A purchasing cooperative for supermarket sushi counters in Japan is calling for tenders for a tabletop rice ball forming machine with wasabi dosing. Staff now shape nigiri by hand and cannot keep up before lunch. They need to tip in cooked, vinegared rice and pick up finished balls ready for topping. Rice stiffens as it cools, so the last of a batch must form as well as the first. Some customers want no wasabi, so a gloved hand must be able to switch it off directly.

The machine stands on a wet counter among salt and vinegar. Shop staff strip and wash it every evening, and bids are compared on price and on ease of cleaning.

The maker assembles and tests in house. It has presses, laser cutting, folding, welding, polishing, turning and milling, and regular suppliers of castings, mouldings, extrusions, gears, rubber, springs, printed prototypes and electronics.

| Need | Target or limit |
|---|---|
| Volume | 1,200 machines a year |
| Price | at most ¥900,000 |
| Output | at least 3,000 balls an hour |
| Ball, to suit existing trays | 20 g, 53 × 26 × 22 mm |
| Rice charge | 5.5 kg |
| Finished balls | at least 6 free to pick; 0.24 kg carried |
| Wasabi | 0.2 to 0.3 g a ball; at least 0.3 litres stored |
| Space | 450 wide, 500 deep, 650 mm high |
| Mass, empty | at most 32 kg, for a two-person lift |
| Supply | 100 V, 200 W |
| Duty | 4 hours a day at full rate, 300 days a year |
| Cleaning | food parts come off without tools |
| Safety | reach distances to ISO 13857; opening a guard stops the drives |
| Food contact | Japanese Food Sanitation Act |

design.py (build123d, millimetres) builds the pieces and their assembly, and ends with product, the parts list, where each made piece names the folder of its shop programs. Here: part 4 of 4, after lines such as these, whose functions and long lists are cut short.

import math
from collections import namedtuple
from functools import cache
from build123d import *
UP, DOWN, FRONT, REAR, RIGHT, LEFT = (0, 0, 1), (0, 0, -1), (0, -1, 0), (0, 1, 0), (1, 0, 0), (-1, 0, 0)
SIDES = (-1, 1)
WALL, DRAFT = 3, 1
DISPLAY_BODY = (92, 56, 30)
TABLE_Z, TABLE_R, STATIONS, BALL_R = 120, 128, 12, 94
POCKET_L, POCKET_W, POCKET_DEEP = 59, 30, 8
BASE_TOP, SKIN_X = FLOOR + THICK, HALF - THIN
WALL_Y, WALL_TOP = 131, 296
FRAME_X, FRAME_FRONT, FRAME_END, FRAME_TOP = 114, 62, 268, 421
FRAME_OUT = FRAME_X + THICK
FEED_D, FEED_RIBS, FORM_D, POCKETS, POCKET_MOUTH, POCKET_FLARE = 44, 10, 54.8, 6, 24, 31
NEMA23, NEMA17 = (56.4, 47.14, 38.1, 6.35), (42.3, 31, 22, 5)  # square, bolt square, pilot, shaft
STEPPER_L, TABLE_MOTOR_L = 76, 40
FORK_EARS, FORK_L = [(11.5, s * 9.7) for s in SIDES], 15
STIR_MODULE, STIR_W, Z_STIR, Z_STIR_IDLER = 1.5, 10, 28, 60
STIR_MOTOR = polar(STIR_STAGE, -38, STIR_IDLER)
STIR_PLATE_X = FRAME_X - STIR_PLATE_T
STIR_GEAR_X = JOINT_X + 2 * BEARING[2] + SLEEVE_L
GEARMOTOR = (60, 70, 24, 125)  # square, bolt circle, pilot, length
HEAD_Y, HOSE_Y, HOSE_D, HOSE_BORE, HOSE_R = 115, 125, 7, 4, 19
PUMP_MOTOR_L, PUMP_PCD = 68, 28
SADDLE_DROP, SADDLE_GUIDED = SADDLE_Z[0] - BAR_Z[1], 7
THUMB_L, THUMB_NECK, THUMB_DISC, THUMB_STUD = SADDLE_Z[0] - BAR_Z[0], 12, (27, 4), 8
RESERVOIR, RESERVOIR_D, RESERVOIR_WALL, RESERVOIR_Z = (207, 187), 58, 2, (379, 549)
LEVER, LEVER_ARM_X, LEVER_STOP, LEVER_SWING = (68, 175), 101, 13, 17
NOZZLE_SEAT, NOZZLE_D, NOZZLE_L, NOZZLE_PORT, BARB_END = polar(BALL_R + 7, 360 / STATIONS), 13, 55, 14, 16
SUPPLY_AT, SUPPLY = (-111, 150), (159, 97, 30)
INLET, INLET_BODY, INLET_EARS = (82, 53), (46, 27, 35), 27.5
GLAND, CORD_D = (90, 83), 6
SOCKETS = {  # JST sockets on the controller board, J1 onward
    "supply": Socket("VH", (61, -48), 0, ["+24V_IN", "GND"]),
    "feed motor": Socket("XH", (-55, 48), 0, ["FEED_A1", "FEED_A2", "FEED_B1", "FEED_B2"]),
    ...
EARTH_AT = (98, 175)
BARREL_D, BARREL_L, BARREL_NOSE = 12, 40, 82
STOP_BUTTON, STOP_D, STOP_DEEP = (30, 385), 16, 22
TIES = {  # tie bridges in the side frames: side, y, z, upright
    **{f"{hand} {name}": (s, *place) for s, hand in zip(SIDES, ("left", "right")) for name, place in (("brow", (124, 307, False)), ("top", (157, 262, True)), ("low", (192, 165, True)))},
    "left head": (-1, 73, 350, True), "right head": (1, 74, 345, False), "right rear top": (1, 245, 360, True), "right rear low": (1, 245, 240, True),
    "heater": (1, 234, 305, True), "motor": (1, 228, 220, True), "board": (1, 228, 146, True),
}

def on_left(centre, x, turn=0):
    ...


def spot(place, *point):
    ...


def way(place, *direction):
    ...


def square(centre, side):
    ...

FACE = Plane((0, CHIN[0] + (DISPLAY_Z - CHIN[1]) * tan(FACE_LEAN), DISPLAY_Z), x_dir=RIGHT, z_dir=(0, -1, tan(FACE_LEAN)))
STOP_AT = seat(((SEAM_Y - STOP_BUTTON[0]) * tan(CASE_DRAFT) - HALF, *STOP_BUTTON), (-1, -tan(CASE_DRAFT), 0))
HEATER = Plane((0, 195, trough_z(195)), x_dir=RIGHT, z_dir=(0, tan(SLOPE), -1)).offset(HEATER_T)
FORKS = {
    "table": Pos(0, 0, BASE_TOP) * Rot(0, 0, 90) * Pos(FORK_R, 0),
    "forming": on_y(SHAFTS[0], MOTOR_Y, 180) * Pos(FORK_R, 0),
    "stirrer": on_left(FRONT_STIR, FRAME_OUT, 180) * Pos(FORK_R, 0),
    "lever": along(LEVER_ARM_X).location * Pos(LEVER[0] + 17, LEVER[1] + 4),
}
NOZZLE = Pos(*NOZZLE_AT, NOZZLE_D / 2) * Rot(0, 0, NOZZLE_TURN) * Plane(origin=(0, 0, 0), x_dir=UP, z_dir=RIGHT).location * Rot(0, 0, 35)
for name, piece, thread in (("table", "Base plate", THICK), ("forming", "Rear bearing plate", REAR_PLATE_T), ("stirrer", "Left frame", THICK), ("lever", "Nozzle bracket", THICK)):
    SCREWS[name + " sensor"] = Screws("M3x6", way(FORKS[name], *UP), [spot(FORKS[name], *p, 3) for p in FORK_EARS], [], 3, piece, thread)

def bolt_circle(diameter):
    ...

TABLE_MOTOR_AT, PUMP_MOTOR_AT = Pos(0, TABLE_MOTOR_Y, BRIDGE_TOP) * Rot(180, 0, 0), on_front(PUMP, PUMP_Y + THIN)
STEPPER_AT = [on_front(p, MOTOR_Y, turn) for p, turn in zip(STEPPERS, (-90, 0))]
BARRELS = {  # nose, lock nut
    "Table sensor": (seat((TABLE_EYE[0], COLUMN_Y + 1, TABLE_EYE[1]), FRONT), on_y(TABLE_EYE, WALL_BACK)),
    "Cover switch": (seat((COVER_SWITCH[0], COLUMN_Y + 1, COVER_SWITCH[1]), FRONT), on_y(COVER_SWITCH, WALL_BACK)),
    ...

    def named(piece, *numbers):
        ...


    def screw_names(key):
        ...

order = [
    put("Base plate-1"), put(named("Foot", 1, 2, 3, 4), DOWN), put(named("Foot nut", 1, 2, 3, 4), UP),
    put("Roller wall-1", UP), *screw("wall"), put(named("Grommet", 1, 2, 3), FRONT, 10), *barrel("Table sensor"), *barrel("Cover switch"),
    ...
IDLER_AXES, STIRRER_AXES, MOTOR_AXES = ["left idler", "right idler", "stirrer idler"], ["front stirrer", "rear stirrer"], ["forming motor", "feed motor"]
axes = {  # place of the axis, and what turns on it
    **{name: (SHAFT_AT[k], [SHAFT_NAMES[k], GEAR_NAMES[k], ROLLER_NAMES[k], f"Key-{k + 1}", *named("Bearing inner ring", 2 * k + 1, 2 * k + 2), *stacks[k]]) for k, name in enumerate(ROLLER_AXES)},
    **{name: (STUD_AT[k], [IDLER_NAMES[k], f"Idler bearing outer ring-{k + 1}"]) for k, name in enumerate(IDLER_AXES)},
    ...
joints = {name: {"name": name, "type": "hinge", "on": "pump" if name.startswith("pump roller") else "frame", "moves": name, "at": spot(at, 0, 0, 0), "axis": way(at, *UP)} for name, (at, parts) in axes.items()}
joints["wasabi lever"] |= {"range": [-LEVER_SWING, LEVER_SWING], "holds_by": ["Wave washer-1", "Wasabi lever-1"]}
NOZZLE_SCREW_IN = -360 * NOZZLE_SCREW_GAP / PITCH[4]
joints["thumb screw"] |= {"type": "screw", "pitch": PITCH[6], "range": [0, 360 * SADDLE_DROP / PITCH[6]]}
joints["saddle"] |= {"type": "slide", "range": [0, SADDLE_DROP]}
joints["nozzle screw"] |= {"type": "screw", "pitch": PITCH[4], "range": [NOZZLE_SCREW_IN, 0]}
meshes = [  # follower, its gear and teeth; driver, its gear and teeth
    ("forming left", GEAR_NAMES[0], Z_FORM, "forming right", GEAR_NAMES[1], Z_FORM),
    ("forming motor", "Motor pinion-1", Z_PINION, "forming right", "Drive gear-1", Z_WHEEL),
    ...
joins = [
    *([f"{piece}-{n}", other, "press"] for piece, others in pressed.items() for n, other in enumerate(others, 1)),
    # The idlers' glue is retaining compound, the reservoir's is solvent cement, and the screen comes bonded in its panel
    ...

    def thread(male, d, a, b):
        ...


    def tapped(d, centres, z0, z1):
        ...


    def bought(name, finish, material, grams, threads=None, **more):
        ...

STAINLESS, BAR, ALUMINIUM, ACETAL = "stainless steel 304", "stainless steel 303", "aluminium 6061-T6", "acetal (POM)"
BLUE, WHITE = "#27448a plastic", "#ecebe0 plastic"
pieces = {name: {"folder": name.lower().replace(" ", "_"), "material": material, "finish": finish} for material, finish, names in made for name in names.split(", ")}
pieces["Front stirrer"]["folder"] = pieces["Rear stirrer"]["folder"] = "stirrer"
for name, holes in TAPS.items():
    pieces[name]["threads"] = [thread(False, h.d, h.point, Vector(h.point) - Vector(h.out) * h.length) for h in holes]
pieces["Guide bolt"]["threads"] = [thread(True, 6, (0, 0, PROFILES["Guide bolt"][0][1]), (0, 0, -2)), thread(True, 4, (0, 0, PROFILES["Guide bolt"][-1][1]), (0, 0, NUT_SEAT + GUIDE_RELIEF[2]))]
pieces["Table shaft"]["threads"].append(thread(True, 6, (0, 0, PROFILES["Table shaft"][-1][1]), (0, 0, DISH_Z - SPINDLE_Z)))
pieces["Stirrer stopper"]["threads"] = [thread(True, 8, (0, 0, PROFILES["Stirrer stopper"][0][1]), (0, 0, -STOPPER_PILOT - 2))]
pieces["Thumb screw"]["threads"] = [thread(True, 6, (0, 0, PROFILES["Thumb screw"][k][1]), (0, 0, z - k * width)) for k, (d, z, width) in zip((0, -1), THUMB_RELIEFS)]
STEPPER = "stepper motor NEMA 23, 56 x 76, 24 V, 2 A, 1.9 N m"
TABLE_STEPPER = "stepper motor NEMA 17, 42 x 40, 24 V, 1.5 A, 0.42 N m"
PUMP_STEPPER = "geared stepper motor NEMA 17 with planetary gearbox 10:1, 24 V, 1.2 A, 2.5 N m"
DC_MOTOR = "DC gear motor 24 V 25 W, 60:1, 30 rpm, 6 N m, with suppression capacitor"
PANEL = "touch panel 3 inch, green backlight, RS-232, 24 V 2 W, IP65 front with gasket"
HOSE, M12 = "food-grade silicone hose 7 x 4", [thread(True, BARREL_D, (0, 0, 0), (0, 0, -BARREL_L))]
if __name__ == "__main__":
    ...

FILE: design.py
    pieces |= {name: {"bought": size, "finish": "stainless steel"} for name, size in {
        "Screw M3x6": "ISO7380 M3x6", "Screw M4x8": "ISO7380 M4x8", "Screw M4x16": "ISO4762 M4x16", "Screw 3.5x16": "TAPPING 3.5x16", "Set screw": "ISO4026 M4x4", "Pin": "ISO2338 4x18", "Long pin": "ISO2338 4x24",
        "Knurled nut": "DIN466 M4", "Lock nut": "ISO4035 M12x1", "Foot nut": "ISO4032 M6", "Gland nut": "ISO4035 M12x1.5", "Magnet": "MAGNET 10x3",
        "Idler clip": "DIN6799 7", "Lever clip": "DIN6799 4", "Wave washer": "DIN137 M5", "Lever washer": "ISO7089 M5",
        "Bearing inner ring": "BEARING 6001", "Bearing outer ring": "BEARING 6001", "Idler bearing inner ring": "BEARING 608", "Idler bearing outer ring": "BEARING 608"}.items()}
    pieces |= {
        # Hardened types, made for clinching into 304 sheet
        **{name: {"bought": size, "material": "stainless steel 17-4PH", "finish": "stainless steel"} for name, size in (("Clinch nut", "CLINCH M4"), ("Standoff", "STANDOFF M3x8"))},
        "Cord gland": {"bought": "GLAND M12", "finish": "black plastic"},
        "O-ring": {"bought": "ORING 11.5x1.5", "material": "rubber EPDM", "finish": "black rubber"},
        "Shim": bought("shim ring DIN 988 12x18x1.5", "stainless steel", STAINLESS, 1.6),
        "Well seal": bought("silicone edge seal, U channel for 2 mm sheet, cut to length", "#ecebe0 rubber", "silicone", 5),
        "Hopper screw": bought("knurled thumb screw DIN 464 M4x30", "stainless steel", STAINLESS, 10, [thread(True, 4, (0, 0, 0), (0, 0, -30))]),
        "Stop button": bought("emergency stop button 16 mm, latching, 1 NC, 24 V 1 A, IP65, plug-in", "red plastic", "PA6", 16, [thread(True, STOP_D, (0, 0, 0), (0, 0, -STOP_DEEP))]),
        "Stop button ring": bought("lock ring M16x1 for a panel button", "black plastic", "PA6", 0.7, tapped(STOP_D, [(0, 0)], -WALL, -WALL - 5)),
        "Key": bought("parallel key DIN 6885 B 4x4x8", "steel", "steel C45", 1),
        "End washer": bought("large washer 4.3 x 16 x 1.5", "stainless steel", STAINLESS, 2),
        "Earth washer": bought("serrated earthing washer M4", "stainless steel", STAINLESS, 0.45),
        "Roller seal": bought("lip seal 12x22x5", "black rubber", "rubber NBR", 3),
        "Shaft seal": bought("lip seal 15x24x5", "black rubber", "rubber NBR", 3),
        "Grommet": bought("grommet 20 x 16 for 3 mm sheet", "black rubber", "rubber EPDM", 1.5),
        "Foot": bought("rubber foot 30 x 20 with M6 stud", "black rubber", "rubber NBR", 22, [thread(True, 6, (0, 0, 0), (0, 0, 8))]),
        "Roller motor": bought(STEPPER, "black paint", "steel", 1050), "Roller motor shaft": bought(STEPPER, "steel", "steel", 10),
        "Table motor": bought(TABLE_STEPPER, "black paint", "steel", 260, tapped(3, square((0, 0), NEMA17[1]), 0, -5)), "Table motor shaft": bought(TABLE_STEPPER, "steel", "steel", 6),
        "Pump motor": bought(PUMP_STEPPER, "black paint", "steel", 430, tapped(3, bolt_circle(PUMP_PCD), 0, -6)), "Pump motor shaft": bought(PUMP_STEPPER, "steel", "steel", 15),
        "Stirrer motor": bought(DC_MOTOR, "dark grey paint", "steel", 1250, tapped(4, bolt_circle(GEARMOTOR[1]), 0, -10)),
        "Stirrer motor shaft": bought(DC_MOTOR, "steel", "steel", 70, tapped(4, [(0, 0)], STIR_GEAR_X - STIR_PLATE_X + STIR_W - 0.2, STIR_GEAR_X - STIR_PLATE_X + 2)),
        "Table pulley": bought("GT2 pulley 80 teeth, bore 12 with keyway", "aluminium", ALUMINIUM, 52),
        "Motor pulley": bought("GT2 pulley 20 teeth, bore 5", "aluminium", ALUMINIUM, 6, [thread(False, 4, (8, 0, 3.5), (2.5, 0, 3.5))]),
        "Belt": bought("toothed belt GT2 254 x 6", "black rubber", "rubber CR", 2),
        "Table knob": bought("six-lobe knob 35, M6 through insert", "black plastic", "PA6", 14, tapped(6, [(0, 0)], 2.5, 11)),
        "Thumb knob": bought("round knob 29, blind M6 insert with locking patch", WHITE, "PA6", 11, tapped(6, [(0, 0)], 0, THUMB_STUD + 1)),
        "Nozzle screw": bought("knurled screw DIN 653 M4x10", "stainless steel", STAINLESS, 6, [thread(True, 4, (0, 0, 0), (0, 0, -10))]),
        "Hopper magnet": bought("ring magnet 10 x 4 x 3, nickel plated", "nickel", "steel", 1.5),
        "Pump hose": bought(HOSE, "#4d2a26 rubber", "silicone", 14, tube=HOSE_D), "Delivery hose": bought(HOSE, "#4d2a26 rubber", "silicone", 5, tube=HOSE_D),
        "Hose coupler": bought("straight barbed coupler for 4 mm hose", "#5c3a36 plastic", "PP", 0.5),
        "Rice ball": bought("nigiri rice ball 20 g", "#e4e0cc plastic", "rice", 20, prop=True),
        "Touch panel": bought(PANEL, "#8f9890 plastic", "ABS", 130, tapped(3, [(s * 30, 0) for s in SIDES], -DISPLAY_BODY[2], 6 - DISPLAY_BODY[2])), "Touch screen": bought(PANEL, "#45f2c0 plastic", "glass", 15),
        "Power supply": bought("enclosed power supply 100-240 V to 24 V 200 W, fanless, covered terminals", "aluminium", "aluminium", 480, tapped(3, [(x, SUPPLY[1] / 2) for x in (24, 102)], 0, 4)),
        "Mains switch": bought("two-pole rocker switch module with 5 A fuse and mains filter, 250 V", "black plastic", "PA6 V0", 75),
        "Heater pad": bought("self-adhesive silicone heater pad 24 V 40 W with thermistor and thermal fuse", "#b5452c rubber", "silicone", 25),
        "Home sensor": bought("slot photo-interrupter home switch, 24 V 15 mA, NPN", "black plastic", "PBT-GF30", 4),
        "Table sensor": bought("diffuse photoelectric sensor M12, 24 V 20 mA, NPN, IP67", "black plastic", "PBT-GF30", 15, M12),
        "Level emitter": bought("through-beam sensor emitter M12, 24 V 15 mA, IP67", "black plastic", "PBT-GF30", 15, M12),
        "Level receiver": bought("through-beam sensor receiver M12, 24 V 15 mA, NPN, IP67", "black plastic", "PBT-GF30", 15, M12),
        "Cover switch": bought("magnetic reed switch M12, end sensing, 24 V 0.5 A", "black plastic", "PBT-GF30", 12, M12),
        "Hopper switch": bought("magnetic reed switch M12, side sensing, 24 V 0.5 A", "black plastic", "PBT-GF30", 12, M12),
    }

    # Supply: 100 V mains through a gland, a 5 A fuse, a two-pole switch and a filter to a 24 V 8.4 A power supply; earth on a screw of its own in the base plate.
    # It gives 7.4 A at most: roller motors 1.1 A each, table and pump 0.4 A each, stirrer 2.4 A, heater 1.7 A, panel, sensors and logic 0.3 A.
    # Rails: +24V (F1, 10 A, in a holder); VM for all motors, through relay K1 and soft start Q3; +24V_HEATER (F2, 2.5 A); +24V_AUX for panel, sensors and relay coil (F3, 0.5 A); +5V from U1.
    # Stop: the stop button and the cover and hopper switches lie in series, and each one cuts all drives by K1 and by Q3; the panel must then start them again, and U2 reads VM.
    # Drives, with the current of a winding: feed motor U4, J2, 2 A; forming motor U5, J3, 2 A; table motor U6, J4, 1.5 A, each on its own lead;
    # pump motor U7, J5, 1.2 A; stirrer motor U8, J6, 2.4 A; heater Q2, J7, 1.7 A, in the power loom.
    # Inputs: panel J8, level receiver J9 and hopper switch J10 in the right loom; stirrer home J16, level emitter J17 and stop button J18 in the left loom;
    # lever J11, table home J12, table sensor J13, cover switch J14 and forming home J15, each on its own lead.
    def socket(name):
        return {"board": "Controller board-1", "ref": f"J{list(SOCKETS).index(name) + 1}", "keyed": "housing colour and lead length"}

    def end(copy, place, at, out, row, by="lead", **more):
        return {"on": copy, "by": by, "at": spot(place, *at), "out": way(place, *out), "row": way(place, *row), **more}

    def fork_end(name):
        return end(f"Home sensor-{list(FORKS).index(name) + 1}", FORKS[name], (FORK_L, 0, 5), RIGHT, REAR)

    def barrel_end(name):
        return end(name + "-1", BARRELS[name][0], (0, 0, -BARREL_L), DOWN, RIGHT)

    def stepper_end(n):
        return end(f"Roller motor-{n}", STEPPER_AT[n - 1], (0, -NEMA23[0] / 2 - 6, 7 - STEPPER_L), FRONT, RIGHT, "JST XH 4")

    def tie(name, off):
        side, y, z, upright = TIES[name]
        return {"tie": "Left frame-1" if side < 0 else "Right frame-1", "at": [side * (FRAME_OUT + off if off > 0 else FRAME_X + off), y, z], "along": DOWN if upright else REAR}

    UNITS = {
        "feed motor": stepper_end(2), "forming motor": stepper_end(1),
        "table motor": end("Table motor-1", TABLE_MOTOR_AT, (0, -NEMA17[0] / 2 - 5, 4.5 - TABLE_MOTOR_L), FRONT, RIGHT, "JST XH 4"),
        "pump motor": end("Pump motor-1", PUMP_MOTOR_AT, (-8, 0, -PUMP_MOTOR_L), DOWN, REAR, "JST XH 4"),
        "stirrer motor": end("Stirrer motor-1", on_left(STIR_MOTOR, STIR_PLATE_X), (-15, 0, -GEARMOTOR[3]), DOWN, REAR),
        "heater": end("Heater pad-1", HEATER.location, (65, -20, 3.5), RIGHT, REAR),
        "panel": end("Touch panel-1", FACE.location, (25, -21, -DISPLAY_BODY[2]), DOWN, RIGHT, "JST XH 4"),
        **{name.lower(): barrel_end(name) for name in BARRELS}, "stop button": end("Stop button-1", STOP_AT, (0, 0, -STOP_DEEP), DOWN, RIGHT, "JST XH 2"),
        "table home": fork_end("table"), "forming home": fork_end("forming"), "stirrer home": fork_end("stirrer"), "lever sensor": fork_end("lever"),
    }
    CURRENTS = {"feed motor": ("AWG22", 1.4), "forming motor": ("AWG22", 1.4), "table motor": ("AWG22", 1), "pump motor": ("AWG22", 0.9), "stirrer motor": ("AWG20", 1.6), "heater": ("AWG22", 1.7)}

    def wires(name):
        size, amps = CURRENTS.get(name, ("AWG26", 0.1))
        pins = [(k, net) for k, net in enumerate(SOCKETS[name].pins, 1) if net]
        colours = ("black", "green", "red", "blue") if name.endswith("motor") else ("orange", "black", "white", "grey")
        return [[net, f"{name} plug.{k}", f"{name}.{n}", f"{size} {'brown' if net[0] == '+' else 'blue' if net == 'GND' else colours[k - 1]}", amps] for n, (k, net) in enumerate(pins, 1)]

    def loom(title, after, names, runs, holds=None):
        ends = {key: value for name in names for key, value in ((name, UNITS[name]), (name + " plug", socket(name)))}
        return {"name": title, "after": after, "ends": ends, "holds": holds or {}, "runs": runs, "wires": [wire for name in names for wire in wires(name)]}

    def lead(name, after, *via, holds=None):
        return loom(name.capitalize() + " lead", after, [name], [{"via": [name, *via, name + " plug"], "cover": "twisted"}], holds)

    def sleeved(*via):
        return {"via": list(via), "cover": "grey sleeve"}

    def terminal(y):
        return end("Power supply-1", Pos(*SUPPLY_AT, BASE_TOP), (SUPPLY[0] - 6, y, 18), RIGHT, UP, "fork")

    def spade(x, z):
        return end("Mains switch-1", Pos(INLET[0], FRAME_END - INLET_BODY[2], INLET[1]), (x, 0, z), FRONT, RIGHT, "spade 4.8")

    def ring(out):
        return end("Earth washer-1", Pos(*EARTH_AT, BASE_TOP), (0, 0, 1.6), out, UP, "ring M4")

    MAINS_AMPS = 3.5
    CORD_CORES = [("L", "brown", "live"), ("N", "blue", "neutral"), ("PE", "green-yellow", "stud")]
    harnesses = [
        {"name": "Mains live", "after": screw_names("earth")[0], "ends": {"inlet": spade(-12, -5), "supply": terminal(47)}, "runs": [sleeved("inlet", 38, "supply")], "wires": [["L", "inlet.1", "supply.1", "0.75 mm2 brown", MAINS_AMPS]]},
        {"name": "Mains neutral", "after": screw_names("earth")[0], "ends": {"inlet": spade(0, -5), "supply": terminal(37.5)}, "runs": [sleeved("inlet", 55, "supply")], "wires": [["N", "inlet.1", "supply.1", "0.75 mm2 blue", MAINS_AMPS]]},
        {"name": "Supply earth", "after": screw_names("earth")[0], "ends": {"stud": ring(LEFT), "supply": terminal(28)}, "runs": [["stud", 42, "supply"]], "wires": [["PE", "stud.1", "supply.1", "0.75 mm2 green-yellow"]]},
        {"name": "24 V lead", "after": "@tray", "ends": {"plus": terminal(9), "minus": terminal(18.5), "plug": socket("supply")}, "holds": {"fork": {"at": [80, 162, 62], "along": UP}},
         "runs": [sleeved("plus", 36, "fork"), sleeved("minus", 38, "fork"), sleeved("fork", 100, [76, 153, 104], [56, 152, 118], "plug")],
         "wires": [["+24V_IN", "plus.1", "plug.1", "AWG16 red", 8.4], ["GND", "minus.1", "plug.2", "AWG16 black", 8.4]]},
        lead("table sensor", "@tray", 60, [-99, 164, 120]),
        lead("cover switch", "@tray", 100, [-102, 165, 155], [-102, 174, 120]),
        lead("feed motor", "@gearbox", 105),
        lead("forming motor", "@gearbox", 100, [16, 254, 160]),
        lead("forming home", "@gearbox", 105, [-88, 193, 162]),
        lead("table motor", "@table drive", 90, [0, 132, 92], [0, 146, 108], [0, 156, 112]),
        lead("table home", "@table drive", 50, "floor", 100, [-25, 112, 36], "wall", 90, [-62, 124, 83], [-62, 133, 93], [-63, 144, 105], [-64, 152, 109],
             holds={"floor": {"by": "tape", "on": "Base plate-1", "at": [0, 85, BASE_TOP + 1.3], "along": REAR}, "wall": {"by": "tape", "on": "Roller wall-1", "at": [-62, WALL_Y - 1.3, 62], "along": UP}}),
        lead("lever sensor", "@lever", 149, [106, 112, 168], [102, 118, 150], [99, 133, 147], [97, 154, 130], [80, 162, 114]),
        loom("Left loom", "@stirrer drive", ["stirrer home", "level emitter", "stop button"],
             [sleeved("stop button", 100, [-103, 42, 383], [-121, 58, 376], "head", 85, [-120, 85, 321], [-120, 97, 308], "brow"), ["fork", 50, "stop button plug"],
              ["stirrer home", 24, "brow"], ["level emitter", 60, [-131, 88, 306], "brow"], sleeved("brow", 65, [-120, 137, 300], [-120, 149, 288], "top", 110, "low", 65, [-127, 197, 135], [-116, 200, 122], "fork"),
              ["fork", 35, "stirrer home plug"], ["fork", 40, "level emitter plug"]],
             {**{name: tie("left " + name, 2.5) for name in ("head", "brow", "top", "low")}, "fork": {"at": [-106, 202, 121], "along": RIGHT}}),
        loom("Right loom", "Lock nut-5", ["panel", "level receiver", "hopper switch"],
             [sleeved("panel", 149, [40, 26, 357], [110, 42, 349], [124, 57, 346], "head", 70, "brow"), ["level receiver", 60, [131, 88, 306], "brow"], sleeved("brow", 65, [120, 140, 302], [120, 153, 288], "top", 110, "low", 85, [129, 197, 135], [116, 200, 122], "fork"),
              {"via": ["hopper switch", 60, [131, 249, 395], "rear top", 125, "rear low", 100, "low"], "cover": "twisted"}, ["fork", 45, "panel plug"], ["fork", 50, "level receiver plug"], ["fork", 55, "hopper switch plug"]],
             {**{name: tie("right " + name, 2.5) for name in ("head", "brow", "top", "low", "rear top", "rear low")}, "fork": {"at": [88, 194, 119], "along": LEFT}}),
        loom("Power loom", "@right side", ["heater", "stirrer motor", "pump motor"],
             [["heater", 85, "heater tie", 90, "motor tie"], {"via": ["stirrer motor", 125, [85, 232, 275], "motor tie"], "cover": "twisted"}, ["pump motor", 120, [155, 219, 260], [116, 219, 260], [103, 222, 248], "motor tie"],
              sleeved("motor tie", 78, "board tie", 36, "fork"), ["fork", 55, "heater plug"], ["fork", 45, "stirrer motor plug"], ["fork", 50, "pump motor plug"]],
             {**{name + " tie": tie(name, -3.6) for name in ("heater", "motor", "board")}, "fork": {"at": [88, 226, 122], "along": LEFT}}),
        # The cord runs on to a moulded plug with earth, 2 m in all
        {"name": "Mains cord", "after": screw_names("earth")[0],
         "ends": {"wall": {"by": "open", "at": [240, 38, 3.2], "out": [-0.7, 0.7, 0]}, "jacket": {"by": "strip", "at": [GLAND[0], 235, GLAND[1]], "along": FRONT}, "live": spade(-6, 7), "neutral": spade(6, 7), "stud": ring(REAR)},
         "holds": {"gland": {"by": "Cord gland-1", "at": [GLAND[0], FRAME_END + 7, GLAND[1]], "along": FRONT}},
         "runs": [["wall", 575, [215, 57, 3.2], [142, 66, 3.2], [90, 90, 3.2], [45, 180, 3.2], [40, 280, 3.2], [55, 330, 20], [80, 330, 68], "gland", 40, "jacket"],
                  sleeved("jacket", 65, [82, 205, 72], "live"), sleeved("jacket", 65, [89, 203, 72], "neutral"), ["jacket", 100, [104, 205, 65], [102, 205, 35], "stud"]],
         "cables": [{"kind": "3x0.75 mains cord", "d": CORD_D, "from": "wall", "to": "jacket", "cores": [[net, net, net, colour, MAINS_AMPS] for net, colour, to in CORD_CORES]}],
         "wires": [[net, "jacket." + net, to + ".1", "0.75 mm2 " + colour, MAINS_AMPS] for net, colour, to in CORD_CORES]},
    ]

    def cycle(n):
        """One ball: feed, form and dose while the table stands, then index."""
        return [{"move": {"rear stirrer joint": 120 * n, "lower feed left": 75 * n, "forming right": -360 / POCKETS * n, "pump": -60 * n}, "seconds": 0.5, "steady": True},
                {"move": {"table": -360 / STATIONS * n}, "seconds": 0.5}]

    product = {
        "name": "Nigiri rice ball forming robot with wasabi dispenser",
        "yearly": 1200,
        "pieces": pieces,
        "bodies": {"frame": ["Base plate-1"], **{name: parts for name, (at, parts) in axes.items()}},
        "joins": joins,
        "joints": list(joints.values()),
        "stops": [*({"joint": "wasabi lever", "at": s * LEVER_SWING, "between": ["Wasabi lever-1", "Lever post-2"]} for s in SIDES),
                  {"joint": "thumb screw", "at": 0, "between": ["Thumb screw-1", "Pump bar-1"]}, {"joint": "saddle", "at": SADDLE_DROP, "between": ["Pump saddle-1", "Pump bar-1"]},
                  {"joint": "nozzle screw", "at": NOZZLE_SCREW_IN, "between": ["Nozzle screw-1", "Nozzle holder-1"]}],
        "followers": [{"joint": "saddle", "between": ["Pump saddle-1", "Thumb screw-1"], "toward": 1}],
        "couples": [*({"follows": a, "drive": b, "ratio": -zb / za, "between": [gear_a, gear_b]} for a, gear_a, za, b, gear_b, zb in meshes),
                    # A tongue in a slot, not a pair of gears
                    *({"follows": name, "drive": name + " joint", "ratio": 1, "between": [f"Stirrer core-{n}", f"Stirrer joint-{n}"]} for n, name in enumerate(STIRRER_AXES, 1)),
                    {"follows": "table motor", "drive": "table", "between": ["Motor pulley-1", "Table pulley-1"], "belt": "Belt-1"}],
        "bends": [["Pump hose-1", name] for name in named("Pump roller", 1, 2, 3)],
        "drives": [
            {"joint": "rear stirrer joint", "by": ["Stirrer motor-1", "Stirrer motor shaft-1"], "rated": 5.5, "peak": 9, "speed": 180},
            {"joint": "lower feed left", "by": ["Roller motor-2", "Roller motor shaft-2"], "rated": 5, "peak": 7, "speed": 180},
            {"joint": "forming right", "by": ["Roller motor-1", "Roller motor shaft-1"], "rated": 4, "peak": 7, "speed": 180},
            {"joint": "table", "by": ["Table motor-1", "Table motor shaft-1"], "rated": 0.9, "peak": 1.3, "speed": 120},
            {"joint": "pump", "by": ["Pump motor-1", "Pump motor shaft-1"], "rated": 1.5, "peak": 2.5, "speed": 180},
        ],
        "tools": [{"on": "Turntable-1", "at": [0, BALL_R, TABLE_Z - POCKET_DEEP], "payload_kg": 0.24}],
        "harnesses": harnesses,
        "order": order,
        "show": [{"move": {"wasabi lever": LEVER_SWING}, "seconds": 0.4}, *(step for n in range(1, POCKETS + 1) for step in cycle(n))],
        "carries": [{"on": ["Lower hopper-1", "Hopper liner-1"], "newtons": 55}, {"on": ["Reservoir funnel-1"], "newtons": 5}],
        "beside": ["Follower cup-1"],
        "spec": {"grams": 28000, "size": [None, None, 584], "volts": 100, "watts": 200, "hot": {"Heater pad-1": 65},
                 "flows": [{"of": "wasabi paste", "bar": 0.5, "in": [*RESERVOIR, RESERVOIR_Z[0] - 20], "out": spot(NOZZLE, 0, 0, NOZZLE_L - 2), "bore": 2.5}]},
    }
